Subject: double bag gripper for our palletising robots

We build palletising cells for packers of mineral feed and fertiliser. Many of them run two bag lengths on one line. We need a double clamshell gripper with fingers that close under the sack. Each half must carry and drop a short bag by itself, and both together must carry a long one. We expect to fit twelve a year, each to a cell already sold, and packers' own fitters must be able to repair it with hand tools.

Short bags weigh 25 kg and are up to 500 mm long. Long ones weigh 40 kg and are up to 900 mm. All are up to 280 mm wide and 100 to 160 mm thick. The robot puts 2 g downward on them, or 1 g lengthwise or sideways. Sacks must not be cut, nor fall more than 60 mm on release. They wait lengthwise along the line, on 50 mm rollers at 90 mm pitch. Between the rollers and at their sides the table is open to 80 mm below their tops.

The robot face is ISO 9409-1-125-6-M10, with an 80 mm centring recess and a 10 mm dowel. The wrist above it fills a 180 mm circle, and the forearm passes 250 mm above the face. The tool may weigh 55 kg, be 1150 mm long and 750 mm wide when open, and reach 500 mm below the face.

The robot brings air at 0.6 to 1 MPa in a 10 mm hose, and 24 V DC in a 12 mm cable. If either fails, or someone presses stop, the bags must stay held. The air is full of salty, corrosive dust.

Our shop and its regular suppliers cast, weld, machine, mould, cut and fold sheet, grind, cut gears, plate and paint, and we buy standard drives, bearings and controls.

# The design

**What a sack asks of the fingers**

Rollers at 90 mm pitch leave 40 mm gaps, so the fingers stand at 90 mm pitch too. A 10 mm rod then has 15 mm on either side. Two short bags lie end to end, centred 265 mm either side of the robot's axis. One pair of jaws a metre long would carry everything but could not drop one bag alone, so I put two like halves on one frame, the rear one turned half round. Each has two shafts, 270 mm apart. There are six fingers a side behind and five in front, where the innermost place stays empty.

Each shank hangs 35° outward when open and swings 42°, to 7° inward. The tine is bent 76° from the shank and is 118 mm long to the corner. Closed, the shanks leave 308 mm at the knees for a 280 mm bag, and the tips are 83 mm apart. Longer tines would hold more of the sack but dip deeper as they swing. These reach 287 mm below the shafts in mid-swing, while a bag lies about 248 mm below, so it falls about 40 mm.

Lengthwise, friction must hold the bag, because the cage is open at its ends. At a coefficient of 0.3 the weight alone gives 0.3 × 245 = 74 N, where 1 g needs 245 N. Fixed end stops would suit one bag length only. I press each bag from above with a plate on a guided air cylinder. With 25 mm bore and 0.6 MPa it gives 295 N, and friction above and below then holds 0.3 × (245 + 2 × 295) = 250 N. With a 20 mm bore, friction would hold only 187 N. The 125 mm stroke brings the plate from 66 to 191 mm below the shafts, which covers every bag thickness.

**One push, two jaws**

At 2 g each half carries 490 N of bag and 295 N of plate force. With the load spread over the tines it acts about 44 mm inside the shafts, so the jaws together need 785 × 0.044 = 35 N m. At 1 g sideways the plate's friction takes 88 N of the 245. The other 157 N pushes one jaw about 0.205 m below its shaft, for 32 N m. Weight and plate add 540 × 0.044 = 24 N m, so I need 56 N m with the jaws closed.

Electric actuators would need brakes and sealed gearing in this dust. The robot already brings air. Two cylinders per half would let the bag push one jaw open and the other shut. Meshing gears would need 135 mm radius. I use one cylinder and a crossed tie rod. The cylinder pushes the 80 mm arm of a lever on one shaft. The lever's 58 mm lower arm drives a 57 mm crank on the other through the tie rod, so the jaws turn in opposite senses.

The cylinder's rear eye swings on the end of the opposite shaft. That saves a bracket, and a force through the axis puts no torque on that shaft. A 50 mm bore gives 1178 N. Its line passes 79 mm from the lever's shaft when open and 54 mm when closed, so the pair has 92 N m and 64 N m. A 40 mm bore would leave 41 N m.

The overhung linkage loads the shafts hard. If the crank's jaw stalls while open, the tie rod carries 92.5/0.0469 = 1.97 kN. With the cylinder's push, the outer bearing sees 3.7 kN outward. The shafts are therefore 25 mm ground 42CrMo4, in sealed pillow blocks that align themselves. An 8 mm dowel at each end of both end bars keeps the walls from spreading, at 3700/50.3 = 74 MPa in shear.

Lever and crank are 7075, keyed and clamped by slit hubs. I estimate that the clamp carries 60 N m without play, which is to be tested. The key alone would bear 103 MPa at 92 N m, or 131 MPa at the 118 N m I allow for a jaw knocked as it stalls.

The fingers are spring-hard 301 rod. The worst place is the inner end of the front row, which takes about 122 N. At the tip that gives 17.5 N m where the rod leaves its bar, or 178 MPa. Stall sets the diameter: if one finger met a post at its tip and took all 92 N m, 327 N on a 265 mm arm would bend it to 883 MPa, under the 1000 MPa proof stress. An 8 mm rod would see almost double. At the 118 N m of a knock the 10 mm one would reach 1126 MPa and stay slightly bent, so it must then be changed.

**Keeping the air in**

The linkage does not lock over centre, so trapped air must hold the bag. Each port of a jaw cylinder has a pilot check valve, which lets air out only while the other port's tube is under pressure. The jaw valves vent both tubes when centred, which shuts the checks. The plate valves close their ports instead. All four valves spring to centre on a stop or a loss of 24 V, and the controller does the same when the pressure switch drops. Vent buttons free a cylinder for service.

Valves, regulator and junction box sit on the deck, outside the wrist's circle. Hose and cable enter through a twin clamp beside it. Tubes and leads pass the deck and the middle plate in grommets and hang in clips, with open loops where the jaw cylinders swing.

**Twelve a year**

This volume pays for no moulds or dies. A welded frame would need its bearing seats machined after it had warped. I bolt laser-cut 6061 plates together and machine only the holes and edges that locate or fasten something. The right wall is the datum, and a cross slot lets the left wall take its distance from the middle plate and end bars. Shafts, spacers, tie rods and the robot's interface plate are turned. Levers, arm blocks and finger bars are milled from stock. The hold-down plates are 6.35 mm 5052, which bends well, with ends turned up 20°. Their edges, still square in the model, must be brushed to spare the sacks. Bearings, cylinders, rod ends, valves and fittings are bought.

Assembly starts at the deck. The interface plate and guided cylinders go on first, then the datum wall, middle plate, left wall and end bars. Shafts slide in from the ends, followed by linkages and jaw cylinders. Bars come with their fingers already fitted. Turning the tie rod between its right- and left-hand threads sets the jaws level. Hold-down plates, valves and tubes follow, and six screws from below put the whole tool on the robot. A bent finger comes out after one M5 screw.

**Check against the brief**

- Bag sizes: met for width, 280 mm between knees 308 mm apart, and for thickness. A 160 mm bag clears the lever by about 14 mm. A long bag puts 20 kg on each half, under a short one's 25. A 500 mm bag overhangs the front row's inner finger by 120 mm. Its sag stays open: if a trial shows too much, a sixth finger must fill the empty place.
- 2 g downward: to be tested. With the load spread it takes 35 of 64 N m, but all of it at the tips would ask 73 N m and squeeze the trapped air. How far the jaws then open must be measured before release.
- 1 g sideways: 56 of 64 N m, or of 62 N m on the crank's jaw, to be tested with real sacks.
- 1 g lengthwise: missed. 250 N against 245 N is the thinnest margin. With supply at 0.6 MPa the regulator has nothing in hand, and dusty sacks may slip. The plate cylinders must go up to 32 mm bore, where 483 N each holds 0.3 × (245 + 2 × 483) = 363 N. At 2 g that asks 43 N m of the jaws instead of 35, or 91 instead of 73 with all of it at the tips.
- Fall on release: met, about 40 mm of the 60 allowed.
- Roller table: met, the tips go about 40 mm below the roller tops, where 80 is open.
- Uncut sacks: to be tested. The tips, only chamfered, must be rounded if they mark one.
- Robot face: met, with an 80 mm spigot, a 10 mm dowel and six M10 screws on a 125 mm circle.
- Space around the wrist: met. The box stands 98 mm from the axis, outside the wrist's 90, and the highest tube about 130 mm above the face, under the forearm's 250.
- Size: met, at 1014 of 1150 mm long, 642 of 750 mm wide when open and 434 of 500 mm below the face.
- Mass: the pieces add up to about 48 kg, under the 55 kg allowed; the first tool is to be weighed.
- Hold after failure: missed. The jaws hold by their check valves, to be tested, but the plates have none, so a burst plate tube loses the lengthwise hold. They need pilot checks in both ports too, with exhaust-centre valves to shut them.
- Hand-tool repair: met, since nothing is welded or riveted.
- Corrosive dust: to be tested. The screws are zinc-plated, since blackened ones would rust first and fitters must get them out. The bearings' blackened inner rings and set screws will suffer first, so stainless inserts must replace them.

The model that follows still has the old plate drives and bearing inserts. Next:

1. Redraw both plate drives, find a way for the tubes to their pilot checks, and check their mass, the room above a 160 mm bag, and that the front one's raised guide rods, now about 5 mm under the valves, still clear them. This holds up release.
2. Pull a dusty sack lengthwise with 245 N, then again with a plate tube cut, and load the jaws to 2 g under the stronger plates. This holds up release too.

design.py (build123d, millimetres) builds the pieces and their assembly, and ends with product, the parts list, where each made piece names the folder of its shop programs. Its other words: joins: how the copies of a body hold; cables: drawn only; order: each copy with the way it comes from, and how far; show: about six seconds of the product at work; stands: false if it is held, hung or bolted down; mounted: what a wall, door or bench holds; hosted: borne by the machine named in part_of; part_of: the larger machine; carries: the load of its use; yearly: how many are made in a year; spec: the ratings, loads, sizes and flows of such a product; drives: what moves each axis; tools: tool points with their payload. Part 1 of 2:

FILE: design.py
"""Double clamshell bag gripper with bent-rod fingers, for a palletising robot.

Two like halves stand end to end on one frame; the rear half is the front one turned half round.
Heights are measured from the plane of the four shafts.
"""
import math

from build123d import *


# Shafts and pillow blocks (UCPA205)
SHAFT_X, SHAFT_D, SHAFT_START = 135, 25, 8
BEARING_Y = (25, 320)
BEARING_HEIGHT, BEARING_BOLTS, BEARING_THREAD = 36.5, 56, 15
LOCK_WASHER_T = 1  # under the bearings' screws
RING_D, RING_SHORT, RING_LONG, RING_SCREW = 34, 14.3, 19.8, 15.6
SEAT_D, JOURNAL_D, FIT = 20, 14, 0.03  # lever seat and cylinder pivot; the play comes off the shaft
KEY_W, KEY_L, KEY_SUNK, KEYWAY_TO = 6, 36, 3.5, 12.8  # DIN 6885 B key, which bears over its whole length, and its keyways
END_THREAD = 16  # M6 in the end of each shaft

# Frame
WALL_T, LID_T = 12.7, 7.94
WALL_OUT = SHAFT_X - BEARING_HEIGHT
WALL_IN = WALL_OUT - WALL_T
WALL_X = WALL_OUT - WALL_T / 2
FRAME_END, FRAME_LOW, FRAME_HIGH = 340, -44, 119
DECK = FRAME_HIGH + LID_T
WINDOW_L, WINDOW_H, WINDOW_R, WINDOW_Y, WINDOW_Z = 240, 112, 20, 172, 40  # windows in the side plates
TOP_W, TOP_FRONT, TOP_REAR, TOP_R = 204, -392, 348, 10
TOP_WINDOW = (110, 50)  # under the manifold
REAR_WINDOW, REAR_WINDOW_Y = (150, 92), 160  # lightens the top plate
TOP_SCREW_Y, TOP_DOWEL_Y = (-320, -190, -60, 60, 190, 320), (-255, 255)
END_BAR_HIGH = 22
END_SCREW_Z = (-13, 13)
END_DOWEL_D, END_DOWEL_L, END_DOWEL_SUNK = 8, 20, 13  # level with the shafts, it takes the 3.7 kN with which a stalled jaw spreads the walls
MIDDLE_LOW, MIDDLE_HIGH = -22, FRAME_HIGH - 1  # its cut edge stays clear of the top plate
MIDDLE_WINDOW, MIDDLE_WINDOW_Z = (120, 58, 10), 27
MIDDLE_SCREW_Z = (-5, 55)
EDGE_THREAD = 16  # M6 in the plates' edges
DOWEL_D, DOWEL_L, DOWEL_SUNK, DOWEL_FIT = 6, 18, 10, 0.02  # reamed so much under for the press and over for the slip
DOWEL_SLOT = (8, 6.04)  # length and width
DUCT_D, DUCT_X, DUCT_Z, DECK_DUCT = 40, 27, 88, (5, -150)  # ways for tubes and leads, which pass between the robot's screws
CLIP_AT, CLIP_D, CLIP_DROP, CLIP_FOOT, CLIP_T = [(70, -300), (DUCT_X, 100), (70, 300), (-DUCT_X, 100), (-70, 300)], 22, 14, 20, 3
END_CLIP_SCREW, END_CLIP_TURN = (-68, 13), 60  # clip inside the front end bar

# Robot face to ISO 9409-1-125-6-M10
FLANGE_D, FLANGE_T, FLANGE_BORE = 160, 20, 68
ROBOT_PCD, ROBOT_SPIGOT, TOOL_SPIGOT, SPIGOT_H = 125, 80, 80, 6
SPIGOT_FIT = 0.08  # the tool's spigot is e8 in the top plate
TOOL_PCD, TOOL_ANGLE = 140, 15  # four screws keep the interface plate on the tool for good
FLANGE_DOWEL_D, FLANGE_DOWEL_L, FLANGE_WINDOW_D, FLANGE_WINDOW_PCD = 10, 35, 25, 120

# Jaws: X of a jaw points from the shaft to the bar, Z up along the fingers
OPEN = 35  # lean of the shanks when open
PITCH, PLACES = 90, 6
FINGER_Y = [PITCH * (k + 0.5) for k in range(PLACES)]
FINGER_D, FINGER_TOP, SHANK, TINE, FINGER_BEND, FINGER_R, FINGER_TIP = 10, 22, 248, 118, 76, 20, 1.5
FINGER_SCREW_Z = 4  # M5 cross screw
BAR_X, BAR_T, BAR_HIGH, BAR_LOW, BAR_PAST, BAR_BORE = 54, 20, 15, -30, 12, 10.1
BAR_WINDOW_Y, BAR_WINDOW = [PITCH * k for k in (2, 4, 5)], (60, 25, 8)
BAR_SEAM = (1.6, 1)  # width and depth of the line across each end
ARM_Y, ARM_L, ARM_W = [PITCH * k for k in (1, 3)], 50, 25
ARM_SCREWS = 30  # two M8 and a dowel in each block
FLAT_X, FLAT_PLAY, FLAT_THREAD = 10, 1, 13  # flats under the arm blocks
ARM_H = BAR_X - BAR_T / 2 - FLAT_X

# Linkage at each end; angles run anticlockwise from +X, seen from outside that end
LEVER_T, LEVER_Y, CRANK_Y, TIE_Y, CYLINDER_Y = 19.05, 402, 381, 370, 436.5
PUSH_ARM, PUSH_ANGLE, TIE_ARM, TIE_ANGLE = 80, 84, 58, 254
CRANK_ARM, CRANK_ANGLE = 57, 147  # closed, crank and lever stand nearly square to the tie rod, so both jaws are held alike
HUB_R, PUSH_R, TIE_R = 25, 18, 16
BOSS_L, CRANK_BOSS_D = 25, 32  # the lever's boss lies behind it, the crank's in front
CLAMP_AXIS, CLAMP_SEAT, CLAMP_HEAD_D = 16.5, 10, 14  # an M8 screw draws each slit hub tight on its shaft
CRANK_SLIT, LEVER_SLIT, CROSS_SLIT, CLAMP_L = 1.6, 4.76, 2, 20  # the lever is slit in its boss only
PUSH_HOLE, TIE_HOLE = 16.1, 12.1
STROKE = 50
PUSH_END = dict(bore=16, eye=38, wide=15, sphere=28.6, ball=21, long=64, shank=22, collar=27, flats=22, deep=30)  # ISO 8139
TIE_END = dict(bore=12, eye=30, wide=12, sphere=22.2, ball=16, long=50, shank=17.5, collar=22, flats=19, deep=24, nipple=6)  # PHS12
TIE_D, TIE_L, TIE_THREAD, TIE_CHAMFER = 12, 194, 32, 1.2
TIE_FLATS, TIE_FLAT_L = 10, 16  # for the spanner that times the jaws
WASHER_D, WASHER_T = 25, 4
SPACER_D, PUSH_SPACER_BORE, TIE_SPACER_BORE = 22, 16.2, 12.2
SLEEVE_EDGE = 0.3

# Jaw cylinder, measured along it from its pivot
EYE_R, EYE_W, CAP, CAP_L, CAP_START, BARREL_L, BARREL_D, CYLINDER_BORE, ROD_D = 15, 20, 68, 29, 26, 95, 55, 50, 20
CAP_FRONT = CAP_START + CAP_L + BARREL_L
PORT_U = (CAP_START + CAP_L / 2, CAP_FRONT + CAP_L / 2)
STAY, STAY_D = 25, 8
PISTON_U, PISTON_L, ROD_SHOULDER, ROD_TIP = 65, 25, 196, 231  # piston and rod thread
SWITCH_U = (PISTON_U + PISTON_L / 2, PISTON_U + PISTON_L / 2 + STROKE)

# Hold-downs, on guided cylinders of the MGPM25 pattern
PRESS_Y = 265
PRESS_STROKE, GUIDE_BORE = 125, 25
GUIDE_W, GUIDE_L, GUIDE_H, GUIDE_GAP, SHOE_T = 42, 93, 162.5, 6, 10
GUIDE_RODS, GUIDE_ROD_D, GUIDE_ROD_HOLE, GUIDE_ROD_PROUD, GUIDE_THREAD = 64, 16, 20, 31.5, 15
GUIDE_SCREWS, SHOE_SCREWS = (30, 82), (26, 78)
GUIDE_PORT_Y, GUIDE_PORT_Z = -16, (-14, -140)
SHOE_Z = FRAME_HIGH - GUIDE_H - GUIDE_GAP - SHOE_T
PLATE_T, PLATE_W, PLATE_FLAT, PLATE_CORNER = 6.35, 170, 246, 20
LIP_L, LIP_ANGLE, LIP_R, LIP_HOLE_D, LIP_HOLE_AT, LIP_HOLE_PITCH = 34, 20, 10, 20, 16, 43
PLATE_HOLE_D, PLATE_HOLES = 40, (88, 150)

# Valves and supply, on the deck
MANIFOLD_Y, MANIFOLD_L, MANIFOLD_W, MANIFOLD_H, MANIFOLD_SCREWS, EXHAUST_Y = -355, 145, 70, 28, (130, 22), 22
VALVE_PITCH, VALVE_W, VALVE_L, VALVE_H, VALVE_PORT = 29, 27, 80, 36, 12
VALVE_X = [VALVE_PITCH * (k - 1.5) for k in range(4)]  # front plate, rear plate, rear jaws, front jaws
VALVE_SCREWS = ((-8, -29), (8, 29))
COIL_Y, COIL_HIGH, PLUG_H = 66, 31, 19
AIR_AT, AIR_W, AIR_L, AIR_H, AIR_AXIS, AIR_SCREWS = (66, -170), 38.1, 50, 38.1, 22, (27, 36)
AIR_DRILL, AIR_THREAD = 11.8, 11
NIPPLE_HEX, REGULATOR_W = 8, 40
PRESSURE_SWITCH_H = 34
BOX_AT, BOX_W, BOX_L, BOX_H, BOX_SCREWS = (-56, -182), 45, 180, 18, ((0, -84), (0, 51))
BOX_PORTS = [(x, -70 + 16 * k) for k in range(8) for x in (-11, 11)]
DRESS_AT, DRESS_SCREWS, DRESS_ROOT, DRESS_TIP = (132, -120), 52, (86, 68), (150, 44)  # bracket for the robot's hose and cable: x and width of its ends
DRESS_CLAMP, DRESS_PITCH, HOSE_D, CABLE_D = (30, 36, 28), 20, 10, 12  # twin clamp to DIN 3015-3
G14, G18 = (13.16, 1.337), (9.73, 0.907)  # pipe threads G1/4 and G1/8: diameter, pitch
ELBOW_AXIS, ELBOW_REACH, STRAIGHT_H, M8_PLUG_H = 15, 26, 22, 30
CHECK_REACH, PILOT_X, PILOT_Y, PILOT_D = 36, (11, 23), 12, 4  # the jaws' pilot check valves, with their pilot port and tap
BAND_W = 4.8  # width of a cable tie
TUBE_TIES = [((122, -368, 190), (1, -0.2, -0.45), (0.2, 1, 0), 8), ((-99, -351, 53), (1, 0.3, -0.7), (0.7, 0, 1), 6)]  # place, way of the two tubes, way across them, their size

THREAD_PITCH = {4: 0.7, 5: 0.8, 6: 1, 8: 1.25, 10: 1.5, 12: 1.75, 16: 2}
CLEAR = {4: 4.5, 5: 5.5, 6: 6.6, 8: 9, 10: 11}
CORE = {4: 3.3, 5: 4.2, 6: 5, 8: 6.8, 10: 8.5, 12: 10.2}
SUNK_HEAD = 2.24  # ISO 10642 head, in diameters
LEAD_IN = 0.5
UP, DOWN = (Align.CENTER, Align.CENTER, Align.MIN), (Align.CENTER, Align.CENTER, Align.MAX)


def polar(r, angle):
    return r * math.cos(math.radians(angle)), r * math.sin(math.radians(angle))


def grid(sizes):
    return [(i * sizes[0] / 2, j * sizes[1] / 2) for j in (-1, 1) for i in (-1, 1)]


# What follows from the sizes
TINE_DROP = 90 + OPEN - FINGER_BEND  # slope of the open tines
HANG = polar(SHANK, OPEN)[0] - polar(BAR_X, OPEN)[1] + polar(TINE, TINE_DROP)[1] + polar(FINGER_D / 2 - FINGER_TIP, TINE_DROP)[0]  # shafts above the open tips
DRIVE_TURN, PIVOT_TURN = 180 - OPEN, OPEN
PUSH_PIN = Vector(-SHAFT_X, 0) + Vector(*polar(PUSH_ARM, PUSH_ANGLE))
PINS_APART = (PUSH_PIN - Vector(SHAFT_X, 0)).length
CYLINDER_TURN = math.degrees(math.atan2(PUSH_PIN.Y, PUSH_PIN.X - SHAFT_X))
SWING = math.degrees(math.acos((4 * SHAFT_X**2 + PUSH_ARM**2 - (PINS_APART + STROKE) ** 2) / (4 * SHAFT_X * PUSH_ARM))) - PUSH_ANGLE
LEVER_PIN = Vector(-SHAFT_X, 0) + Vector(*polar(TIE_ARM, TIE_ANGLE))
CRANK_PIN = Vector(SHAFT_X, 0) + Vector(*polar(CRANK_ARM, CRANK_ANGLE))
TIE_SPAN = (CRANK_PIN - LEVER_PIN).length
TIE_TURN = math.degrees(math.atan2(CRANK_PIN.Y - LEVER_PIN.Y, CRANK_PIN.X - LEVER_PIN.X))
LEVER_EYES, LEVER_KEYWAY = [((PUSH_ARM, 0), PUSH_R), (polar(TIE_ARM, TIE_ANGLE - PUSH_ANGLE), TIE_R)], DRIVE_TURN - PUSH_ANGLE
CRANK_EYES, CRANK_KEYWAY = [((CRANK_ARM, 0), TIE_R)], PIVOT_TURN - CRANK_ANGLE
LEVER_CLAMP = ((-CLAMP_SEAT, -CLAMP_AXIS, CLAMP_L / 2 - BOSS_L), (-1, 0, 0))  # seat of the screw's head, and the way it faces
CRANK_CLAMP = ((-CLAMP_AXIS, CLAMP_SEAT, LEVER_T / 2), (0, 1, 0))
DRIVE_STEPS = [(SHAFT_D, LEVER_Y - BOSS_L), (SEAT_D - FIT, LEVER_Y + 18.5)]
PIVOT_STEPS = [(SHAFT_D, CRANK_Y), (SEAT_D - FIT, CYLINDER_Y - EYE_W / 2 - 0.2), (JOURNAL_D - 2 * FIT, CYLINDER_Y + EYE_W / 2 + 0.2)]
KEY_AT = (KEY_L + KEY_W) / 2 + 0.2  # middle of the key, from the shoulder
PUSH_SPACER_L = CYLINDER_Y - PUSH_END["ball"] / 2 - LEVER_Y - LEVER_T
LEVER_SPACER_L, CRANK_SPACER_L = (y - TIE_Y - TIE_END["ball"] / 2 for y in (LEVER_Y, CRANK_Y))
ARM_SCREW_Y = [y + k * ARM_SCREWS / 2 for y in ARM_Y for k in (-1, 1)]
WALL_BOLTS = [(k * y, j * BEARING_BOLTS / 2) for k in (-1, 1) for y in BEARING_Y for j in (-1, 1)]
TOP_SCREWS = [(k * WALL_X, y) for k in (1, -1) for y in TOP_SCREW_Y]
# The right wall is the datum, with a dowel in a hole and one in a lengthwise slot. The left wall's one dowel lies in a cross slot: middle plate and end bars set its distance.
DATUM_DOWEL, SLOT_DOWELS = (WALL_X, TOP_DOWEL_Y[0]), [((WALL_X, TOP_DOWEL_Y[1]), 90), ((-WALL_X, TOP_DOWEL_Y[0]), 0)]
TOP_DOWELS = [DATUM_DOWEL, *[at for at, _ in SLOT_DOWELS]]
DRESS_HOLES = [(WALL_X, DRESS_AT[1] + k * DRESS_SCREWS / 2) for k in (-1, 1)]
EDGE_SCREW_Y = [*TOP_SCREW_Y, *[y for _, y in DRESS_HOLES]]
GUIDE_HOLES = [(x, k * PRESS_Y + y) for k in (-1, 1) for x, y in grid(GUIDE_SCREWS)]
ROD_HOLES = [(0, k * PRESS_Y + j * GUIDE_RODS / 2) for k in (-1, 1) for j in (-1, 1)]
TOOL_HOLES = [polar(TOOL_PCD / 2, side + k * TOOL_ANGLE) for side in (0, 180) for k in (-1, 1)]
ROBOT_HOLES = [polar(ROBOT_PCD / 2, 30 + 60 * k) for k in range(6)]
FLANGE_WINDOWS = [polar(FLANGE_WINDOW_PCD / 2, 60 * k) for k in (1, 2, 4, 5)]
FLANGE_DOWEL = (ROBOT_PCD / 2, 0)
AIR_HOLES = [grid(AIR_SCREWS)[k] for k in (0, 3)]
MANIFOLD_TAPS = [(x, MANIFOLD_Y + y) for x, y in grid(MANIFOLD_SCREWS)]
AIR_TAPS = [(AIR_AT[0] + x, AIR_AT[1] + y) for x, y in AIR_HOLES]
CLIP_TAPS = [(x - math.copysign(CLIP_FOOT, x), y) for x, y in CLIP_AT]
BOX_TAPS = [(BOX_AT[0] + x, BOX_AT[1] + y) for x, y in BOX_SCREWS]


# Features; each is cut down -Z of the current locations
def hole(d, depth, lead=0.0):
    Cylinder(d / 2, depth, align=DOWN, mode=Mode.SUBTRACT)
    if lead:
        Cone(d / 2, d / 2 + lead, lead, align=DOWN, mode=Mode.SUBTRACT)


def blind(d, depth, lead=0.0):
    hole(d, depth, lead)
    with Locations((0, 0, -depth)):
        Cone(0, d / 2, 0.3 * d, align=DOWN, mode=Mode.SUBTRACT)


def core_depth(d, depth):
    return depth + 3 * THREAD_PITCH[d]


def tapped(d, depth):
    hole(d, depth)
    blind(CORE[d], core_depth(d, depth))


def countersunk(d, depth):
    hole(CLEAR[d], depth, (SUNK_HEAD * d - CLEAR[d]) / 2)


def facing(origin, way):
    return Location(Plane(origin=origin, z_dir=way))


# Frame
def make_top_plate():
    with BuildPart() as plate:
        with BuildSketch():
            with Locations((0, (TOP_FRONT + TOP_REAR) / 2)):
                RectangleRounded(TOP_W, TOP_REAR - TOP_FRONT, TOP_R)
            with Locations(*ROD_HOLES):
                Circle(GUIDE_ROD_HOLE / 2, mode=Mode.SUBTRACT)
            with Locations(DECK_DUCT):
                Circle(DUCT_D / 2, mode=Mode.SUBTRACT)
            with Locations((0, MANIFOLD_Y)):
                RectangleRounded(*TOP_WINDOW, TOP_R, mode=Mode.SUBTRACT)
            with Locations((0, REAR_WINDOW_Y)):
                RectangleRounded(*REAR_WINDOW, TOP_R, mode=Mode.SUBTRACT)
            for at, turn in SLOT_DOWELS:
                with Locations(at):
                    SlotOverall(*DOWEL_SLOT, rotation=turn, mode=Mode.SUBTRACT)
        extrude(amount=LID_T)
        with Locations((0, 0, LID_T)):
            hole(TOOL_SPIGOT, LID_T, LEAD_IN)
            with Locations(*TOP_SCREWS, *GUIDE_HOLES, *DRESS_HOLES):
                hole(CLEAR[6], LID_T)
            with Locations(*TOOL_HOLES, *ROBOT_HOLES):
                hole(CLEAR[10], LID_T)
            with Locations(FLANGE_DOWEL):
                hole(FLANGE_DOWEL_D + DOWEL_FIT, LID_T, LEAD_IN)
            with Locations(*MANIFOLD_TAPS, *AIR_TAPS, *BOX_TAPS, *CLIP_TAPS):
                hole(4, LID_T)
        with Locations(facing((*DATUM_DOWEL, 0), (0, 0, -1))):
            hole(DOWEL_D + DOWEL_FIT, LID_T, LEAD_IN)
    return plate.part


def make_side_plate():
    with BuildPart() as plate:
        with BuildSketch():
            with Locations((0, (FRAME_LOW + FRAME_HIGH) / 2)):
                Rectangle(2 * FRAME_END, FRAME_HIGH - FRAME_LOW)
            with Locations((-WINDOW_Y, WINDOW_Z), (WINDOW_Y, WINDOW_Z)):
                RectangleRounded(WINDOW_L, WINDOW_H, WINDOW_R, mode=Mode.SUBTRACT)
        extrude(amount=WALL_T)
        with Locations(*[(y, z, WALL_T) for y, z in WALL_BOLTS]):
            hole(CLEAR[10], WALL_T)
        with Locations(*[(0, z, WALL_T) for z in MIDDLE_SCREW_Z]):
            hole(CLEAR[6], WALL_T)
        with Locations(*[facing((y, FRAME_HIGH, WALL_T / 2), (0, 1, 0)) for y in EDGE_SCREW_Y]):
            tapped(6, EDGE_THREAD)
        with Locations(*[facing((y, FRAME_HIGH, WALL_T / 2), (0, 1, 0)) for y in TOP_DOWEL_Y]):
            blind(DOWEL_D - DOWEL_FIT, DOWEL_SUNK + 1, LEAD_IN)
        with Locations(*[facing((k * FRAME_END, z, WALL_T / 2), (k, 0, 0)) for k in (-1, 1) for z in END_SCREW_Z]):
            tapped(6, EDGE_THREAD)
        with Locations(*[facing((k * FRAME_END, 0, WALL_T / 2), (k, 0, 0)) for k in (-1, 1)]):
            blind(END_DOWEL_D - DOWEL_FIT, END_DOWEL_SUNK + 1, LEAD_IN)
    return plate.part


def make_end_bar():
    with BuildPart() as bar:
        with BuildSketch():
            with Locations((0, (FRAME_LOW + END_BAR_HIGH) / 2)):
                RectangleRounded(TOP_W, END_BAR_HIGH - FRAME_LOW, 3)
        extrude(amount=LID_T)
        with Locations(*[(k * WALL_X, z, LID_T) for k in (-1, 1) for z in END_SCREW_Z]):
            countersunk(6, LID_T)
        with Locations(*[facing((k * WALL_X, 0, 0), (0, 0, -1)) for k in (-1, 1)]):
            hole(END_DOWEL_D + DOWEL_FIT, LID_T, LEAD_IN)
        with Locations((*END_CLIP_SCREW, LID_T)):
            hole(4, LID_T)
    return bar.part


def make_middle_plate():
    with BuildPart() as plate:
        with BuildSketch():
            with Locations((0, (MIDDLE_LOW + MIDDLE_HIGH) / 2)):
                Rectangle(2 * WALL_IN, MIDDLE_HIGH - MIDDLE_LOW)
            with Locations((0, MIDDLE_WINDOW_Z)):
                RectangleRounded(*MIDDLE_WINDOW, mode=Mode.SUBTRACT)
            with Locations((-DUCT_X, DUCT_Z), (DUCT_X, DUCT_Z)):
                Circle(DUCT_D / 2, mode=Mode.SUBTRACT)
        extrude(amount=WALL_T)
        with Locations(*[facing((k * WALL_IN, z, WALL_T / 2), (k, 0, 0)) for k in (-1, 1) for z in MIDDLE_SCREW_Z]):
            tapped(6, EDGE_THREAD)
    return plate.part


def make_interface_plate():
    """Spigot, six holes and dowel on top are those of ISO 9409-1-125-6-M10. The robot's screws pass through top plate and all, so the tool goes on in one piece."""
    with BuildPart() as plate:
        Cylinder(FLANGE_D / 2, FLANGE_T, align=UP)
        Cylinder((TOOL_SPIGOT - SPIGOT_FIT) / 2, SPIGOT_H, align=DOWN)
        with Locations((0, 0, FLANGE_T)):
            Cylinder((ROBOT_SPIGOT - FIT) / 2, SPIGOT_H, align=UP)
        rims = plate.edges().filter_by(GeomType.CIRCLE)
        chamfer(rims.group_by(Axis.Z)[0] + rims.group_by(Axis.Z)[-1] + rims.group_by(SortBy.RADIUS)[-1], 2 * LEAD_IN)
        with Locations((0, 0, FLANGE_T + SPIGOT_H)):
            hole(FLANGE_BORE, FLANGE_T + 2 * SPIGOT_H)
        with Locations(*[facing((x, y, 0), (0, 0, -1)) for x, y in ROBOT_HOLES]):
            hole(CLEAR[10], FLANGE_T)
        with Locations(*[facing((x, y, 0), (0, 0, -1)) for x, y in FLANGE_WINDOWS]):
            hole(FLANGE_WINDOW_D, FLANGE_T)
        with Locations(*[facing((x, y, 0), (0, 0, -1)) for x, y in TOOL_HOLES]):
            hole(10, FLANGE_T)
        with Locations(facing((*FLANGE_DOWEL, 0), (0, 0, -1))):
            hole(FLANGE_DOWEL_D - DOWEL_FIT, FLANGE_T, LEAD_IN)
    return plate.part


def make_dress_bracket():  # stands out beside the top plate and carries the clamp for the robot's hose and cable
    root, edge, tip = (x - DRESS_AT[0] for x in (DRESS_ROOT[0], TOP_W / 2, DRESS_TIP[0]))
    side = [(root, DRESS_ROOT[1] / 2), (edge, DRESS_ROOT[1] / 2), (tip, DRESS_TIP[1] / 2)]
    with BuildPart() as bracket:
        with BuildSketch() as outline:
            Polygon(*[(x, -y) for x, y in side], *side[::-1], align=None)
            fillet(outline.vertices(), 3)
        extrude(amount=LID_T)
        with Locations(*[(x - DRESS_AT[0], y - DRESS_AT[1], LID_T) for x, y in DRESS_HOLES]):
            hole(CLEAR[6], LID_T)
        with Locations((0, 0, LID_T)):
            hole(6, LID_T)
    return bracket.part


# Jaws
def shaft(steps):
    """A stepped shaft along Z, with its two flats and its keyway toward +X."""
    with BuildPart() as part:
        start = SHAFT_START
        for d, end in steps:
            with Locations((0, 0, start)):
                Cylinder(d / 2, end - start, align=UP)
            start = end
        levels = part.edges().filter_by(GeomType.CIRCLE).group_by(Axis.Z)
        chamfer([level.sort_by(SortBy.RADIUS)[-1] for level in levels], LEAD_IN)
        with Locations(*[(FLAT_X, 0, y) for y in ARM_Y]):
            Box(SHAFT_D, SHAFT_D, ARM_L + FLAT_PLAY, align=(Align.MIN, Align.CENTER, Align.CENTER), mode=Mode.SUBTRACT)
        with Locations(*[facing((FLAT_X, 0, y), (1, 0, 0)) for y in ARM_SCREW_Y]):
            tapped(8, FLAT_THREAD)
        with BuildSketch(Plane(origin=(SEAT_D / 2 - KEY_SUNK, 0, steps[0][1] + KEY_AT), x_dir=(0, 0, 1), z_dir=(1, 0, 0))):
            SlotCenterToCenter(KEY_L, KEY_W)
        extrude(amount=SHAFT_D / 2, mode=Mode.SUBTRACT)
        with Locations((0, 0, steps[-1][1])):
            tapped(6, END_THREAD)
    return part.part


def make_drive_shaft():
    return shaft(DRIVE_STEPS)


def make_pivot_shaft():
    return shaft(PIVOT_STEPS)


def web(eye, r):
    """Corners of the web whose edges touch the hub and an eye of radius r."""
    toward = math.degrees(math.atan2(eye[1], eye[0]))
    spread = math.degrees(math.acos((HUB_R - r) / math.hypot(*eye)))
    right, left = Vector(*polar(1, toward - spread)), Vector(*polar(1, toward + spread))
    return [right * HUB_R, Vector(*eye) + right * r, Vector(*eye) + left * r, left * HUB_R]


def lever_outline(eyes):
    with BuildSketch() as outline:
        Circle(HUB_R)
        for eye, r in eyes:
            Polygon(*web(eye, r), align=None)
            with Locations(eye):
                Circle(r)
    return outline.sketch


def lever(eyes, keyway, holes, boss_d, boss_from, clamp):
    """A lever with its first arm along X, before it is slit; its lowest face goes onto the shaft first."""
    first = min(boss_from, 0)
    with BuildPart() as part:
        extrude(lever_outline(eyes), amount=LEVER_T)
        with Locations((0, 0, boss_from)):
            Cylinder(boss_d / 2, BOSS_L, align=UP)
        with Locations(facing((0, 0, first), (0, 0, -1))):
            hole(SEAT_D, LEVER_T + BOSS_L, LEAD_IN)
        with Locations(Pos(0, 0, first) * Rot(0, 0, keyway)):
            Box(KEYWAY_TO, KEY_W, LEVER_T + BOSS_L, align=(Align.MIN, Align.CENTER, Align.MIN), mode=Mode.SUBTRACT)
        for (eye, _), (d, lead) in zip(eyes, holes):
            with Locations(facing((*eye, 0), (0, 0, -1))):
                hole(d, LEVER_T, lead)
        with Locations(facing(*clamp)):
            Cylinder(CLAMP_HEAD_D / 2, HUB_R, align=UP, mode=Mode.SUBTRACT)
            blind(CLEAR[8], CLAMP_SEAT - 1)
            hole(8, CLAMP_SEAT + HUB_R)
    return part.part


def make_drive_lever():
    with BuildPart() as part:
        add(lever(LEVER_EYES, LEVER_KEYWAY, [(PUSH_HOLE, LEAD_IN), (TIE_HOLE, LEAD_IN)], 2 * HUB_R, -BOSS_L, LEVER_CLAMP))
        with Locations((0, 0, -BOSS_L)):
            Box(LEVER_SLIT, 2 * HUB_R, CLAMP_L, align=(Align.CENTER, Align.MAX, Align.MIN), mode=Mode.SUBTRACT)
        with Locations((0, 0, CLAMP_L - BOSS_L)):
            Box(4 * HUB_R, 2 * HUB_R, CROSS_SLIT, align=(Align.CENTER, Align.MAX, Align.MIN), mode=Mode.SUBTRACT)
    return part.part


def make_crank():
    with BuildPart() as part:
        add(lever(CRANK_EYES, CRANK_KEYWAY, [(12, 0)], CRANK_BOSS_D, LEVER_T, CRANK_CLAMP))
        Box(2 * HUB_R, CRANK_SLIT, LEVER_T + BOSS_L, align=(Align.MAX, Align.CENTER, Align.MIN), mode=Mode.SUBTRACT)
    return part.part


def make_arm_block():
    with BuildPart() as block:
        Box(ARM_L, ARM_W, ARM_H, align=UP)
        with Locations((-ARM_SCREWS / 2, 0, ARM_H), (ARM_SCREWS / 2, 0, ARM_H)):
            hole(CLEAR[8], ARM_H, LEAD_IN)
        with Locations((0, 0, ARM_H)):
            blind(DOWEL_D - DOWEL_FIT, DOWEL_SUNK + 1, LEAD_IN)
    return block.part


def make_finger_bar():
    """Alike on both faces, so that one bar serves left and right. X runs along it, Y up the fingers."""
    first, last, middle = FINGER_Y[0] - BAR_PAST, FINGER_Y[-1] + BAR_PAST, (BAR_HIGH + BAR_LOW) / 2
    with BuildPart() as bar:
        with BuildSketch():
            with Locations(((first + last) / 2, middle)):
                Rectangle(last - first, BAR_HIGH - BAR_LOW)
            with Locations(*[(y, middle) for y in BAR_WINDOW_Y]):
                RectangleRounded(*BAR_WINDOW, mode=Mode.SUBTRACT)
            with Locations((first, middle), (last, middle)):
                Rectangle(2 * BAR_SEAM[1], BAR_SEAM[0], mode=Mode.SUBTRACT)
        extrude(amount=BAR_T / 2, both=True)
        with Locations(*[facing((y, BAR_LOW, 0), (0, -1, 0)) for y in FINGER_Y]):
            hole(BAR_BORE, BAR_HIGH - BAR_LOW, LEAD_IN)
        with Locations(*[(y, FINGER_SCREW_Z, BAR_T / 2) for y in FINGER_Y]):
            hole(CLEAR[5], BAR_T)
        with Locations(*[(y, 0, BAR_T / 2) for y in ARM_SCREW_Y]):
            hole(CLEAR[8], BAR_T)
        with Locations(*[facing((y, 0, k * BAR_T / 2), (0, 0, k)) for y in ARM_Y for k in (-1, 1)]):
            hole(DOWEL_D + DOWEL_FIT, BAR_T, LEAD_IN)
    return bar.part


def make_finger():
    """The shank hangs down Z, the tine points toward -X."""
    out, down = polar(TINE, 90 - FINGER_BEND)
    with BuildPart() as finger:
        with BuildLine(Plane.XZ):
            FilletPolyline((0, FINGER_TOP), (0, -SHANK), (-out, -SHANK - down), radius=FINGER_R)
        with BuildSketch(Plane.XY.offset(FINGER_TOP)):
            Circle(FINGER_D / 2)
        sweep()
        chamfer(finger.faces().filter_by(GeomType.PLANE).edges(), FINGER_TIP)
        with Locations(facing((FINGER_D / 2, 0, FINGER_SCREW_Z), (1, 0, 0))):
            hole(5, FINGER_D)
    return finger.part


def make_tie_rod():
    """M12 right-hand at -Z, left-hand at +Z: turned between its lock nuts, it sets the jaws level."""
    with BuildPart() as rod:
        Cylinder(TIE_D / 2, TIE_L)
        chamfer(rod.edges().filter_by(GeomType.CIRCLE), TIE_CHAMFER)
        with Locations(*[(k * (TIE_FLATS + TIE_D) / 2, 0, 0) for k in (-1, 1)]):
            Box(TIE_D, TIE_D, TIE_FLAT_L, mode=Mode.SUBTRACT)
    return rod.part


def sleeve(d, bore, length):
    with BuildPart() as part:
        Cylinder(d / 2, length, align=UP)
        with Locations((0, 0, length)):
            hole(bore, length)
        chamfer(part.edges().filter_by(GeomType.CIRCLE), SLEEVE_EDGE)
    return part.part


def make_push_spacer():
    return sleeve(SPACER_D, PUSH_SPACER_BORE, PUSH_SPACER_L)


def make_lever_spacer():
    return sleeve(SPACER_D, TIE_SPACER_BORE, LEVER_SPACER_L)


def make_crank_spacer():
    return sleeve(SPACER_D, TIE_SPACER_BORE, CRANK_SPACER_L)


def make_end_washer():
    return sleeve(WASHER_D, CLEAR[6], WASHER_T)


def lip(side):
    """The underside of a hold-down plate's turned-up end, from where its bend ends; Y points to the edge."""
    run, rise = polar(LIP_R + PLATE_T, LIP_ANGLE - 90)
    return Rot(0, 0, 90 - 90 * side) * Pos(0, PLATE_FLAT / 2 + run, LIP_R + PLATE_T + rise) * Rot(LIP_ANGLE, 0, 0)


def make_hold_down_plate():
    with BuildPart() as plate:
        with BuildSketch():
            Rectangle(PLATE_W, PLATE_FLAT)
            with Locations(*grid(PLATE_HOLES)):
                Circle(PLATE_HOLE_D / 2, mode=Mode.SUBTRACT)
        extrude(amount=PLATE_T)
        for side in (1, -1):
            with BuildSketch(Plane(origin=(0, side * PLATE_FLAT / 2, PLATE_T / 2), x_dir=(1, 0, 0), z_dir=(0, side, 0))):
                Rectangle(PLATE_W, PLATE_T)
            revolve(axis=Axis((0, side * PLATE_FLAT / 2, PLATE_T + LIP_R), (side, 0, 0)), revolution_arc=LIP_ANGLE)
            with BuildSketch(Plane(lip(side))) as end:
                Rectangle(PLATE_W, LIP_L, align=(Align.CENTER, Align.MIN))
                fillet(end.vertices().group_by(Axis.Y)[-1], PLATE_CORNER)
                with Locations(*[(k * LIP_HOLE_PITCH, LIP_HOLE_AT) for k in (-1, 0, 1)]):
                    Circle(LIP_HOLE_D / 2, mode=Mode.SUBTRACT)
            extrude(amount=PLATE_T)
        with Locations(*[facing((x, y, 0), (0, 0, -1)) for x, y in grid(SHOE_SCREWS)]):
            countersunk(6, PLATE_T)
    return plate.part


# The air block's G1/4 ports: regulator, inlet, pressure switch
AIR_PORTS = [((0, -AIR_L / 2, AIR_AXIS), (0, -1, 0)), ((0, AIR_L / 2, AIR_AXIS), (0, 1, 0)), ((0, 0, AIR_H), (0, 0, 1))]
AIR_PORT_DEPTH = [AIR_L / 2 + 1, AIR_L / 2 + 1, AIR_H - AIR_AXIS + 2]


def make_air_block():  # takes the air from the robot, and carries the regulator and the pressure switch
    with BuildPart() as block:
        Box(AIR_W, AIR_L, AIR_H, align=UP)
        for port, depth in zip(AIR_PORTS, AIR_PORT_DEPTH):
            with Locations(facing(*port)):
                hole(G14[0], AIR_THREAD)
                blind(AIR_DRILL, depth)
        with Locations(*[(x, y, AIR_H) for x, y in AIR_HOLES]):
            hole(CLEAR[4], AIR_H)
    return block.part


# Bought units
def make_pillow_block():
    """UCPA205 housing with the outer ring and seals of its insert; the shaft runs along Z, the base faces -X."""
    base = Plane.YZ.offset(-BEARING_HEIGHT)
    with BuildPart() as block:
        with BuildSketch(base):
            RectangleRounded(84, 38, 10)
        extrude(amount=11)
        with BuildSketch(base):
            SlotOverall(82, 30)
        boss = extrude(amount=30, mode=Mode.PRIVATE)
        add(boss.fillet(9, boss.edges().group_by(Axis.X)[-1]))
        ring = Cylinder(35.5, 25, mode=Mode.PRIVATE)
        add(ring.fillet(3, ring.edges().filter_by(GeomType.CIRCLE)))
        with BuildSketch(Plane.XZ):
            Polygon((0, -20), (26, -20), (26, -8.5), (23, -8.5), (23, -7), (RING_D / 2 + 0.05, -7), (RING_D / 2 + 0.05, -4.05), (21.05, -4.05),
                    (21.05, 4.05), (RING_D / 2 + 0.05, 4.05), (RING_D / 2 + 0.05, 7), (23, 7), (23, 8.5), (26, 8.5), (26, 20), (0, 20), align=None)
        revolve(axis=Axis.Z, mode=Mode.SUBTRACT)
        with Locations(facing((*polar(34, 75), 0), (*polar(1, 75), 0))):  # grease nipple
            Cylinder(4, 5, align=UP)
            Cylinder(2.5, 12, align=UP)
        with Locations(*[facing((-BEARING_HEIGHT, k * BEARING_BOLTS / 2, 0), (-1, 0, 0)) for k in (-1, 1)]):
            hole(10, BEARING_THREAD)
    return block.part


RING_SCREWS = [facing((*polar(SHAFT_D / 2 + 5, a), RING_SCREW), (*polar(1, a), 0)) for a in (-60, 60)]


def make_bearing_ring():
    """Inner ring of the UC205 insert, with its ball set as one band."""
    with BuildPart() as ring:
        with Locations((0, 0, -RING_SHORT)):
            Cylinder(RING_D / 2, RING_SHORT + RING_LONG, align=UP)
        Cylinder(21, 8)
        with Locations((0, 0, RING_LONG), facing((0, 0, -RING_SHORT), (0, 0, -1))):
            hole(SHAFT_D + 0.02, RING_LONG, 2 * LEAD_IN)
        with Locations(*RING_SCREWS):
            hole(6, 8)
    return ring.part


def make_jaw_cylinder():
    """Tie-rod cylinder with a rear eye; it lies along X, its ports face +Y, its pivot is the Z axis."""
    with BuildPart() as body:
        with BuildSketch(Plane.YZ.offset(CAP_START), Plane.YZ.offset(CAP_FRONT)):
            RectangleRounded(CAP, CAP, 4)
        extrude(amount=CAP_L)
        with BuildSketch(Plane.YZ.offset(CAP_START + CAP_L)):
            Circle(BARREL_D / 2)
            with GridLocations(2 * STAY, 2 * STAY, 2, 2):
                Circle(STAY_D / 2)
        extrude(amount=BARREL_L)
        with BuildSketch(Plane.YZ.offset(CAP_FRONT + CAP_L)):
            with GridLocations(2 * STAY, 2 * STAY, 2, 2):
                RegularPolygon(6.5, 6)
        extrude(amount=6)
        with BuildSketch(Plane.YZ.offset(CAP_FRONT + CAP_L)):
            Circle(17)
        extrude(amount=9)
        with BuildSketch(Plane.YZ.offset(CAP_START - 7)):
            RectangleRounded(CAP - 3, CAP - 3, 6)
        extrude(amount=7)
        with BuildSketch():
            Circle(EYE_R)
            Polygon(polar(EYE_R, -128), (CAP_START - 7, -32), (CAP_START - 7, 32), polar(EYE_R, 128), align=None)
        extrude(amount=EYE_W / 2, both=True)
        with Locations((0, 0, EYE_W / 2)):
            hole(JOURNAL_D, EYE_W, LEAD_IN)
        with Locations(facing((PISTON_U, 0, 0), (-1, 0, 0))):
            hole(CYLINDER_BORE, PISTON_L + STROKE)
            hole(ROD_D + 0.06, ROD_SHOULDER)
        with Locations(*[facing((u, CAP / 2, 0), (0, 1, 0)) for u in PORT_U]):
            hole(G14[0], 12)
            hole(6, CAP / 2)
        with Locations(facing((PORT_U[0], 0, 0), (-1, 0, 0))):
            hole(12, PISTON_U - PORT_U[0])
        with Locations(facing((PORT_U[1], 0, 0), (1, 0, 0))):
            hole(ROD_D + 4, PORT_U[1] - PISTON_U)
        with Locations(*[facing((u + x, y, -CAP / 2), (0, 0, -1)) for u in PORT_U for x, y in ((7, 6), (-3, -12))]):  # cushion screws
            hole(8, 4)
    return body.part


def make_piston_rod():
    with BuildPart() as rod:
        with BuildSketch(Plane.XY):
            Polygon((PISTON_U, 0), (ROD_TIP, 0), (ROD_TIP, 7), (ROD_TIP - 1, 8), (ROD_SHOULDER, 8), (ROD_SHOULDER, ROD_D / 2), (PISTON_U + PISTON_L, ROD_D / 2),
                    (PISTON_U + PISTON_L, CYLINDER_BORE / 2 - 0.03), (PISTON_U, CYLINDER_BORE / 2 - 0.03), align=None)
        revolve(axis=Axis.X)
        with Locations((ROD_SHOULDER - 3, 10.5, 0), (ROD_SHOULDER - 3, -10.5, 0)):
            Box(6, 4, ROD_D, mode=Mode.SUBTRACT)
    return rod.part


def make_jaw_switch():  # magnetic switch in its holder, which grips a tie rod along X
    with BuildPart() as switch:
        with Locations((0, 2, -3)):
            Box(16, 16, 18)
        with Locations(facing((8, 0, 0), (1, 0, 0))):
            hole(STAY_D, 16)
        with Locations(facing((8, -STAY, -STAY), (1, 0, 0))):
            hole(BARREL_D, 16)
    return switch.part


def make_rod_end(bore, eye, wide, sphere, long, shank, collar, flats, deep, nipple=0, **_):
    """Female rod end; its eye lies about Z, its shank points to -X."""
    with BuildPart() as end:
        head = Cylinder(eye / 2, wide, mode=Mode.PRIVATE)
        add(head.fillet(2, head.edges().filter_by(GeomType.CIRCLE)))
        with BuildSketch(Plane.XY):
            Polygon((-long, 0), (-eye / 2 + 4, 0), (-eye / 2 + 4, wide / 2 - 0.5), (-eye / 2 - 6, shank / 2), (-long + 10, shank / 2), (-long + 8, collar / 2), (-long, collar / 2), align=None)
        revolve(axis=Axis.X)
        with Locations(*[(-long + 5, 0, k * (flats / 2 + 3.1)) for k in (-1, 1)]):
            Box(10, collar, 6, mode=Mode.SUBTRACT)
        if nipple:
            with Locations(facing((*polar(eye / 2 - 1, 125), 0), (*polar(1, 125), 0))):
                Cylinder(3, nipple / 2, align=UP)
                Cylinder(2, nipple + 1, align=UP)
        Sphere(sphere / 2 + FIT, mode=Mode.SUBTRACT)
        with Locations(facing((-long, 0, 0), (-1, 0, 0))):
            hole(bore, deep)
    return end.part


def make_rod_end_ball(bore, sphere, ball, **_):
    with BuildPart() as part:
        Sphere(sphere / 2)
        Box(2 * bore, 2 * bore, ball, mode=Mode.INTERSECT)
        with Locations((0, 0, ball / 2)):
            hole(bore + 0.1, ball)
    return part.part


GUIDE_PISTON = GUIDE_H - PRESS_STROKE - 16  # underside of the raised piston, below the base


def make_guide_cylinder():
    """Compact guided cylinder; its base is at z = 0, its ports face -X."""
    with BuildPart() as body:
        with BuildSketch():
            RectangleRounded(GUIDE_W, GUIDE_L, 2)
            with Locations((0, GUIDE_L / 2), (0, -GUIDE_L / 2)):  # T-slots
                Rectangle(5.5, 6, mode=Mode.SUBTRACT)
            with Locations((0, GUIDE_L / 2 - 3.5), (0, 3.5 - GUIDE_L / 2)):
                Rectangle(8.5, 3, mode=Mode.SUBTRACT)
            with Locations(*grid((GUIDE_W, 12))):  # switch grooves
                Rectangle(9, 4, mode=Mode.SUBTRACT)
            with Locations((0, GUIDE_RODS / 2), (0, -GUIDE_RODS / 2)):
                Circle(GUIDE_ROD_D / 2 + 0.03, mode=Mode.SUBTRACT)
        extrude(amount=-GUIDE_H)
        with Locations((0, 0, 12 - GUIDE_PISTON)):
            hole(GUIDE_BORE, PRESS_STROKE + 12)
            hole(12.06, GUIDE_H)
        with Locations(*grid(GUIDE_SCREWS)):
            hole(6, GUIDE_THREAD)
        with Locations(*[facing((-GUIDE_W / 2, GUIDE_PORT_Y, z), (-1, 0, 0)) for z in GUIDE_PORT_Z]):
            hole(G18[0], 8)
    return body.part


def make_guide_slide():
    """Tool plate, guide rods, piston rod and piston of the guided cylinder, raised."""
    with BuildPart() as slide:
        with BuildSketch(Plane.XY.offset(-GUIDE_H - GUIDE_GAP)):
            RectangleRounded(GUIDE_W - 4, GUIDE_L - 2, 3)
            with Locations(*grid(SHOE_SCREWS)):
                Circle(3, mode=Mode.SUBTRACT)
        extrude(amount=-SHOE_T)
        with Locations(*[(0, k * GUIDE_RODS / 2, -GUIDE_H - GUIDE_GAP) for k in (-1, 1)]):
            Cylinder(GUIDE_ROD_D / 2, GUIDE_H + GUIDE_GAP + GUIDE_ROD_PROUD, align=UP)
        with Locations((0, 0, -GUIDE_PISTON)):
            Cylinder(6, GUIDE_H + GUIDE_GAP - GUIDE_PISTON, align=DOWN)
            Cylinder(GUIDE_BORE / 2 - FIT, 12, align=UP)
    return slide.part


def make_plate_switch():  # magnetic switch for a 4 mm groove
    with BuildPart() as switch:
        Box(4.5, 4, 22)
    return switch.part


def make_manifold():
    """Four stations along X, in two sections with one supply gallery."""
    with BuildPart() as block:
        Box(MANIFOLD_L, MANIFOLD_W, MANIFOLD_H, align=UP)
        chamfer(block.edges().filter_by(Axis.X), 1)
        with Locations(*[(0, k * MANIFOLD_W / 2, 0) for k in (-1, 1)]):  # seam
            Box(1.5, 2, MANIFOLD_H, align=UP, mode=Mode.SUBTRACT)
        with Locations(*[facing((k * MANIFOLD_L / 2, 0, MANIFOLD_H / 2), (k, 0, 0)) for k in (-1, 1)]):
            hole(G14[0], 12)
            hole(10, MANIFOLD_L / 2 + 1)
        with Locations(*[facing((MANIFOLD_L / 2, k * EXHAUST_Y, MANIFOLD_H / 2), (1, 0, 0)) for k in (-1, 1)]):
            hole(G14[0], 12)
            hole(8, MANIFOLD_L - 15)
        with Locations(*[(x, k * EXHAUST_Y, MANIFOLD_H) for x in VALVE_X for k in (-1, 0, 1)]):
            hole(7, MANIFOLD_H / 2)
        with Locations(*[(x + u, v, MANIFOLD_H) for x in VALVE_X for u, v in VALVE_SCREWS]):
            hole(4, 11)
        with Locations(*[(x, y, MANIFOLD_H) for x, y in grid(MANIFOLD_SCREWS)]):
            hole(CLEAR[4], MANIFOLD_H)
    return block.part


def make_valve():
    """Spring-centred 5/3 valve along Y, with a pilot and a coil at each end."""
    with BuildPart() as valve:
        Box(VALVE_W, VALVE_L, VALVE_H, align=UP)
        chamfer(valve.edges().filter_by(Axis.Y).group_by(Axis.Z)[-1], 1.5)
        for end in (-1, 1):
            with BuildSketch(Plane(origin=(0, end * VALVE_L / 2, 17), x_dir=(1, 0, 0), z_dir=(0, end, 0))):
                RectangleRounded(VALVE_W - 1, 32, 3)
            extrude(amount=12)
            with BuildSketch(Plane(origin=(0, end * (COIL_Y - 14), COIL_HIGH - 14), x_dir=(1, 0, 0), z_dir=(0, end, 0))):
                RectangleRounded(23, 28, 3)
            extrude(amount=28)
            with Locations(facing((0, end * (COIL_Y + 14), 15), (0, end, 0))):
                Cylinder(7.5, 4, align=UP)
                Cylinder(4, 6, align=UP)
            with Locations(*[facing((k * 8.5, end * (COIL_Y + 14), z), (0, end, 0)) for k in (-1, 1) for z in (6.5, 26.5)]):  # screw heads
                Cylinder(2, 1.2, align=UP)
            with Locations((0, end * (VALVE_L / 2 + 6), 33)):  # manual override
                Cylinder(2.5, 2, align=UP)
        with Locations((0, -VALVE_PORT, VALVE_H), (0, VALVE_PORT, VALVE_H)):
            hole(G14[0], 11)
        with Locations(*[(x, y, VALVE_H) for x, y in VALVE_SCREWS]):
            hole(CLEAR[4], VALVE_H)
    return valve.part


COIL_LEAD = facing((0, 18, 13), (0, 1, 0))


def make_coil_plug():
    """DIN 43650 B plug with its lamp; the lead leaves toward +Y."""
    with BuildPart() as plug:
        Box(21, 26, PLUG_H, align=UP)
        fillet(plug.edges().filter_by(Axis.Z), 3)
        with Locations(COIL_LEAD):
            Cylinder(5.5, 6, align=DOWN)
        with Locations(facing((0, -13, 8), (0, -1, 0))):
            Cylinder(3, 1.5, align=UP)
        with Locations((0, 0, PLUG_H)):
            Cylinder(2.8, 2, align=UP)
    return plug.part


ELBOW_MOUTH, STRAIGHT_MOUTH = facing((ELBOW_REACH, 0, ELBOW_AXIS), (1, 0, 0)), Pos(0, 0, STRAIGHT_H)


def port_stub(thread, flats):
    """Thread below z = 0 and hexagon above it."""
    with BuildPart() as stub:
        Cylinder(thread[0] / 2, 7, align=DOWN)
        with BuildSketch():
            RegularPolygon(flats / 2, 6, major_radius=False)
        extrude(amount=6)
    return stub.part


def make_straight_fitting(tube):
    with BuildPart() as fitting:
        add(port_stub(G14, 17))
        Cylinder(tube / 2 + 3.5, STRAIGHT_H - 3, align=UP)
        Cylinder(tube / 2 + 2.5, STRAIGHT_H, align=UP)
        with Locations(STRAIGHT_MOUTH):
            hole(tube, 14)
            hole(tube - 2, STRAIGHT_H + 7)
    return fitting.part


def throttle_head(top, button_x):
    """Lock nut, needle and knob over the port, and the button that lets trapped air out."""
    with Locations((0, 0, top)):
        Cylinder(5.5, 3, align=UP)
        Cylinder(2.5, 6, align=UP)
    with Locations((0, 0, top + 6)):
        Cylinder(4.5, 4, align=UP)
    with Locations((button_x, 0, ELBOW_AXIS)):
        Cylinder(3, top + 3 - ELBOW_AXIS, align=UP)


def make_elbow(tube, thread, needle=False):
    """Swivelling push-in elbow; with a needle, lock nut and vent button it is a speed controller."""
    r = tube / 2 + 3.5
    with BuildPart() as elbow:
        add(port_stub(thread, 17 if thread == G14 else 13))
        Cylinder(r + 0.5, ELBOW_AXIS + r + 0.5, align=UP)
        with Locations(ELBOW_MOUTH):
            Cylinder(r - 1, ELBOW_REACH, align=DOWN)
            with Locations((0, 0, -3)):
                Cylinder(r, 12, align=DOWN)
        if needle:
            throttle_head(ELBOW_AXIS + r + 0.5, ELBOW_REACH - 9)
        with Locations(ELBOW_MOUTH):
            hole(tube, 14)
            hole(tube - 2, ELBOW_REACH)
        with Locations((0, 0, ELBOW_AXIS + 1)):
            hole(tube - 3, ELBOW_AXIS + 8)
    return elbow.part


CHECK_MOUTH = facing((CHECK_REACH, 0, ELBOW_AXIS), (1, 0, 0))
PILOT_PORT, PILOT_TAP = (facing((x, PILOT_Y, ELBOW_AXIS), (0, 1, 0)) for x in PILOT_X)


def make_check_throttle():  # speed controller with a pilot check valve in the cylinder's port; the tee that taps its tube is drawn as part of it
    r = 8
    with BuildPart() as valve:
        add(port_stub(G14, 17))
        Cylinder(r, ELBOW_AXIS + r, align=UP)
        with BuildSketch(Plane.YZ):
            with Locations((0, ELBOW_AXIS)):
                RectangleRounded(2 * r - 1, 2 * r - 1, 3)
        extrude(amount=CHECK_REACH - 4)
        with Locations(CHECK_MOUTH):
            Cylinder(6.5, 6, align=DOWN)
        with Locations(PILOT_PORT, PILOT_TAP):
            Cylinder(PILOT_D, 6, align=DOWN)
            hole(PILOT_D, 6)
        throttle_head(ELBOW_AXIS + r, sum(PILOT_X) / 2)
        with Locations(CHECK_MOUTH):
            hole(8, 14)
            hole(6, CHECK_REACH)
        with Locations((0, 0, ELBOW_AXIS + 1)):
            hole(5, ELBOW_AXIS + 8)
    return valve.part


def make_silencer():
    with BuildPart() as silencer:
        add(port_stub(G14, 14))
        with Locations((0, 0, 6)):
            Cone(7, 5, 18, align=UP)
        with Locations((0, 0, 20)):
            hole(6, 27)
    return silencer.part


def make_pressure_switch():  # its lead leaves at the top
    with BuildPart() as switch:
        add(port_stub(G14, 17))
        Cylinder(8, PRESSURE_SWITCH_H - 6, align=UP)
        with Locations((0, 0, PRESSURE_SWITCH_H - 6)):
            Cone(4, 2.5, 6, align=UP)
    return switch.part


def make_blanking_plug():
    with BuildPart() as plug:
        Cylinder(G14[0] / 2, 7, align=DOWN)
        Cylinder(8.5, 3, align=UP)
        socket(6, 3, 5)
    return plug.part


def make_nipple():
    with BuildPart() as nipple:
        with Locations((0, 0, -7)):
            Cylinder(G14[0] / 2, NIPPLE_HEX + 14, align=UP)
        with BuildSketch():
            RegularPolygon(8.5, 6, major_radius=False)
        extrude(amount=NIPPLE_HEX)
        with Locations((0, 0, NIPPLE_HEX + 7)):
            hole(8, NIPPLE_HEX + 14)
    return nipple.part


def make_regulator():  # air flows toward -Y; the knob is on top and the flush gauge faces +X
    with BuildPart() as body:
        Box(REGULATOR_W, REGULATOR_W, 34)
        chamfer(body.edges().filter_by(Axis.Z), 4)
        with Locations((0, 0, 17)):
            Cone(18, 14, 20, align=UP)
            with Locations((0, 0, 20)):
                Cylinder(15, 24, align=UP)
        with Locations((REGULATOR_W / 2, 0, 0)):
            Box(5, 27, 27)
        with Locations(*[facing((0, k * REGULATOR_W / 2, 0), (0, k, 0)) for k in (-1, 1)]):
            hole(G14[0], 11)
            hole(6, REGULATOR_W / 2 + 1)
    return body.part


def make_junction_box():  # sixteen M8 ports, and an M23 socket that faces the dress clamp
    socket_y = DRESS_AT[1] + DRESS_PITCH / 2 - BOX_AT[1]
    with BuildPart() as box:
        with BuildSketch():
            RectangleRounded(BOX_W, BOX_L, 4)
        extrude(amount=BOX_H)
        with BuildSketch(Plane.XY.offset(BOX_H)):
            with Locations((0, socket_y)):
                RectangleRounded(BOX_W, 30, 2)
        extrude(amount=BOX_H)
        with Locations(facing((BOX_W / 2 + 14, socket_y, AIR_AXIS), (1, 0, 0))):
            Cylinder(11.5, 16, align=DOWN)
            hole(19, 12)
        with Locations(*[(x, y, BOX_H) for x, y in BOX_PORTS]):
            hole(8, 9)
        with Locations(*[(x, y, BOX_H) for x, y in BOX_SCREWS]):
            hole(CLEAR[4], BOX_H)
    return box.part


def make_lead_plug():  # keyed three-pin M8 plug
    with BuildPart() as plug:
        Cylinder(4, 7, align=DOWN)
        Cylinder(5, 9, align=UP)
        with Locations((0, 0, 9)):
            Cone(4.8, 3, M8_PLUG_H - 9, align=UP)
    return plug.part


def make_port_cap():  # shuts the box's spare port
    with BuildPart() as cap:
        Cylinder(4, 7, align=DOWN)
        Cylinder(5, 4, align=UP)
    return cap.part

def make_dress_clamp():  # two shells and their cover plate; hose and cable run along X
    long, wide, high = DRESS_CLAMP
    with BuildPart() as clamp:
        Box(long, wide, high, align=UP)
        with Locations((0, 0, high)):
            Box(long, wide - 2, 3, align=UP)
        with Locations(*[(0, k * wide / 2, high / 2) for k in (-1, 1)]):
            Box(long, wide - DRESS_PITCH, 1, mode=Mode.SUBTRACT)
        for k, d in ((-1, HOSE_D), (1, CABLE_D)):
            with Locations(facing((long / 2, k * DRESS_PITCH / 2, high / 2), (1, 0, 0))):
                hole(d, long)
        with Locations((0, 0, high + 3)):
            hole(CLEAR[6], high + 3)
    return clamp.part


def make_tube_tie(tube):
    """Cable tie round two tubes that lie side by side along X and run along Z."""
    with BuildPart() as tie:
        with BuildSketch():
            SlotOverall(2 * tube + 2, tube + 2)
            with Locations((0, tube / 2 + 2)):
                Rectangle(6, 3)
            SlotOverall(2 * tube, tube, mode=Mode.SUBTRACT)
        extrude(amount=BAND_W / 2, both=True)
    return tie.part


def make_tube_clip():  # nylon loop that hangs under the top plate
    with BuildPart() as clip:
        with BuildSketch(Plane.XZ):
            with Locations((0, -CLIP_DROP)):
                Circle(CLIP_D / 2 + 2)
            Rectangle(CLIP_FOOT + 6, CLIP_T, align=(Align.MAX, Align.MAX))
            with Locations((0, -CLIP_DROP)):
                Circle(CLIP_D / 2, mode=Mode.SUBTRACT)
        extrude(amount=5, both=True)
        with Locations((-CLIP_FOOT, 0, 0)):
            hole(CLEAR[4], CLIP_T)
    return clip.part


def make_grommet(plate):
    with BuildPart() as grommet:
        with BuildSketch(Plane.XZ):
            r = DUCT_D / 2
            Polygon((r - 3, -2), (r + 1.5, -2), (r + 1.5, 0), (r, 0), (r, plate), (r + 3, plate), (r + 3, plate + 2), (r - 3, plate + 2), align=None)
        revolve(axis=Axis.Z)
    return grommet.part


# Standard parts
HEXAGON = {12: 18, 16: 24}


def shank(d, length):
    Cylinder(d / 2, length - 0.6, align=DOWN)
    with Locations((0, 0, 0.6 - length)):
        Cone(d / 2 - 0.6, d / 2, 0.6, align=DOWN)


def socket(flats, top, depth):
    with BuildSketch(Plane.XY.offset(top)) as hexagon:
        RegularPolygon(flats / 2, 6, major_radius=False)
    extrude(hexagon.sketch, amount=-depth, mode=Mode.SUBTRACT)


def make_cap_screw(d, length):
    head, key = {4: (7, 3), 5: (8.5, 4), 6: (10, 5), 8: (13, 6), 10: (16, 8)}[d]
    with BuildPart() as screw:
        Cylinder(head / 2, d, align=UP)
        chamfer(screw.edges().sort_by(Axis.Z)[-1], d / 10)
        shank(d, length)
        socket(key, d, 0.55 * d)
    return screw.part


def make_sunk_screw(d, length):
    head = SUNK_HEAD * d
    with BuildPart() as screw:
        Cone(d / 2, head / 2, (head - d) / 2, align=DOWN)
        shank(d, length)
        socket(4, 0, 0.42 * d)
    return screw.part


def make_button_screw(length):
    with BuildPart() as screw:
        Cylinder(5.25, 3.3, align=UP)
        fillet(screw.edges().sort_by(Axis.Z)[-1], 2.7)
        shank(6, length)
        socket(4, 3.3, 2.1)
    return screw.part


def make_set_screw(d, length):
    with BuildPart() as screw:
        shank(d, length)
        socket(d / 2, 0, 2)
    return screw.part


def make_hex_bolt(d, length):
    with BuildPart() as bolt:
        with BuildSketch():
            RegularPolygon(HEXAGON[d] / 2, 6, major_radius=False)
        extrude(amount=0.625 * d)
        shank(d, length)
    return bolt.part


def make_nut(d, height, ring=0):
    with BuildPart() as nut:
        with BuildSketch():
            RegularPolygon(HEXAGON[d] / 2, 6, major_radius=False)
        extrude(amount=height)
        if ring:
            with Locations((0, 0, height)):
                Cone(0.7 * d, 0.6 * d, ring, align=UP)
        with Locations((0, 0, height + ring)):
            hole(d, height + ring)
    return nut.part


def make_washer(bore, d, thickness):
    with BuildPart() as washer:
        Cylinder(d / 2, thickness, align=UP)
        with Locations((0, 0, thickness)):
            hole(bore, thickness)
    return washer.part


def make_dowel(d, length):
    with BuildPart() as dowel:
        Cylinder(d / 2, length, align=UP)
        chamfer(dowel.edges().filter_by(GeomType.CIRCLE), 0.6)
    return dowel.part


def make_key():
    with BuildPart() as key:
        Box(KEY_L, KEY_W, KEY_W, align=UP)
        chamfer(key.edges().filter_by(Axis.X), 0.25)
    return key.part


# Places
def placed(origin, x, z):
    return Location(Plane(origin=origin, x_dir=x, z_dir=z))


FRAME = Pos(0, 0, HANG)
TOP = FRAME * Pos(0, 0, DECK)
HALVES = [FRAME, FRAME * Rot(0, 0, 180)]
FLIP, ALONG_X = Rot(180, 0, 0), Rot(0, 90, 0)
ENDS = [half * Location(Plane.XZ) for half in HALVES]  # Z runs outward along the shafts, Y up
WALLS = [half * placed((WALL_IN, 0, 0), (0, 1, 0), (1, 0, 0)) for half in HALVES]
MIDDLE = ENDS[0] * Pos(0, 0, -WALL_T / 2)
DRIVES = [end * Pos(-SHAFT_X, 0, 0) * Rot(0, 0, DRIVE_TURN) for end in ENDS]
PIVOTS = [end * Pos(SHAFT_X, 0, 0) * Rot(0, 0, PIVOT_TURN) for end in ENDS]
JAWS = [(DRIVES[0], -1), (PIVOTS[0], 1), (DRIVES[1], -1), (PIVOTS[1], 1)]  # each with the sense of Y that leads up its fingers
HALF_NAMES = ["front", "rear"]
JAW_NAMES = ["front left jaw", "front right jaw", "rear right jaw", "rear left jaw"]
FINGER_SETS = [FINGER_Y[1:], FINGER_Y[1:], FINGER_Y, FINGER_Y]  # the front bars leave their innermost place empty

PILLOWS = [end * Pos(k * SHAFT_X, 0, y) * Rot(0, 90 - 90 * k, 0) for end in ENDS for k in (-1, 1) for y in BEARING_Y]
RINGS = [jaw * Pos(0, 0, y) * turn for jaw, _ in JAWS for y, turn in zip(BEARING_Y, (Pos(), FLIP))]
RING_SET_SCREWS = [ring * screw for ring in RINGS for screw in RING_SCREWS]
BEARING_WASHERS = [wall * Pos(y, z, 0) * FLIP for wall in WALLS for y, z in WALL_BOLTS]
ARMS = [jaw * placed((FLAT_X, 0, y), (0, 0, 1), (1, 0, 0)) for jaw, _ in JAWS for y in ARM_Y]
BARS = [jaw * placed((BAR_X, 0, 0), (0, 0, 1), (-up, 0, 0)) for jaw, up in JAWS]
FINGERS = [jaw * placed((BAR_X, 0, y), (1, 0, 0), (0, up, 0)) for (jaw, up), ys in zip(JAWS, FINGER_SETS) for y in ys]
FINGER_SCREWS = [finger * Pos(BAR_T / 2, 0, FINGER_SCREW_Z) * ALONG_X for finger in FINGERS]
ARM_BOLTS = [jaw * Pos(BAR_X + BAR_T / 2, 0, y) * ALONG_X for jaw, _ in JAWS for y in ARM_SCREW_Y]
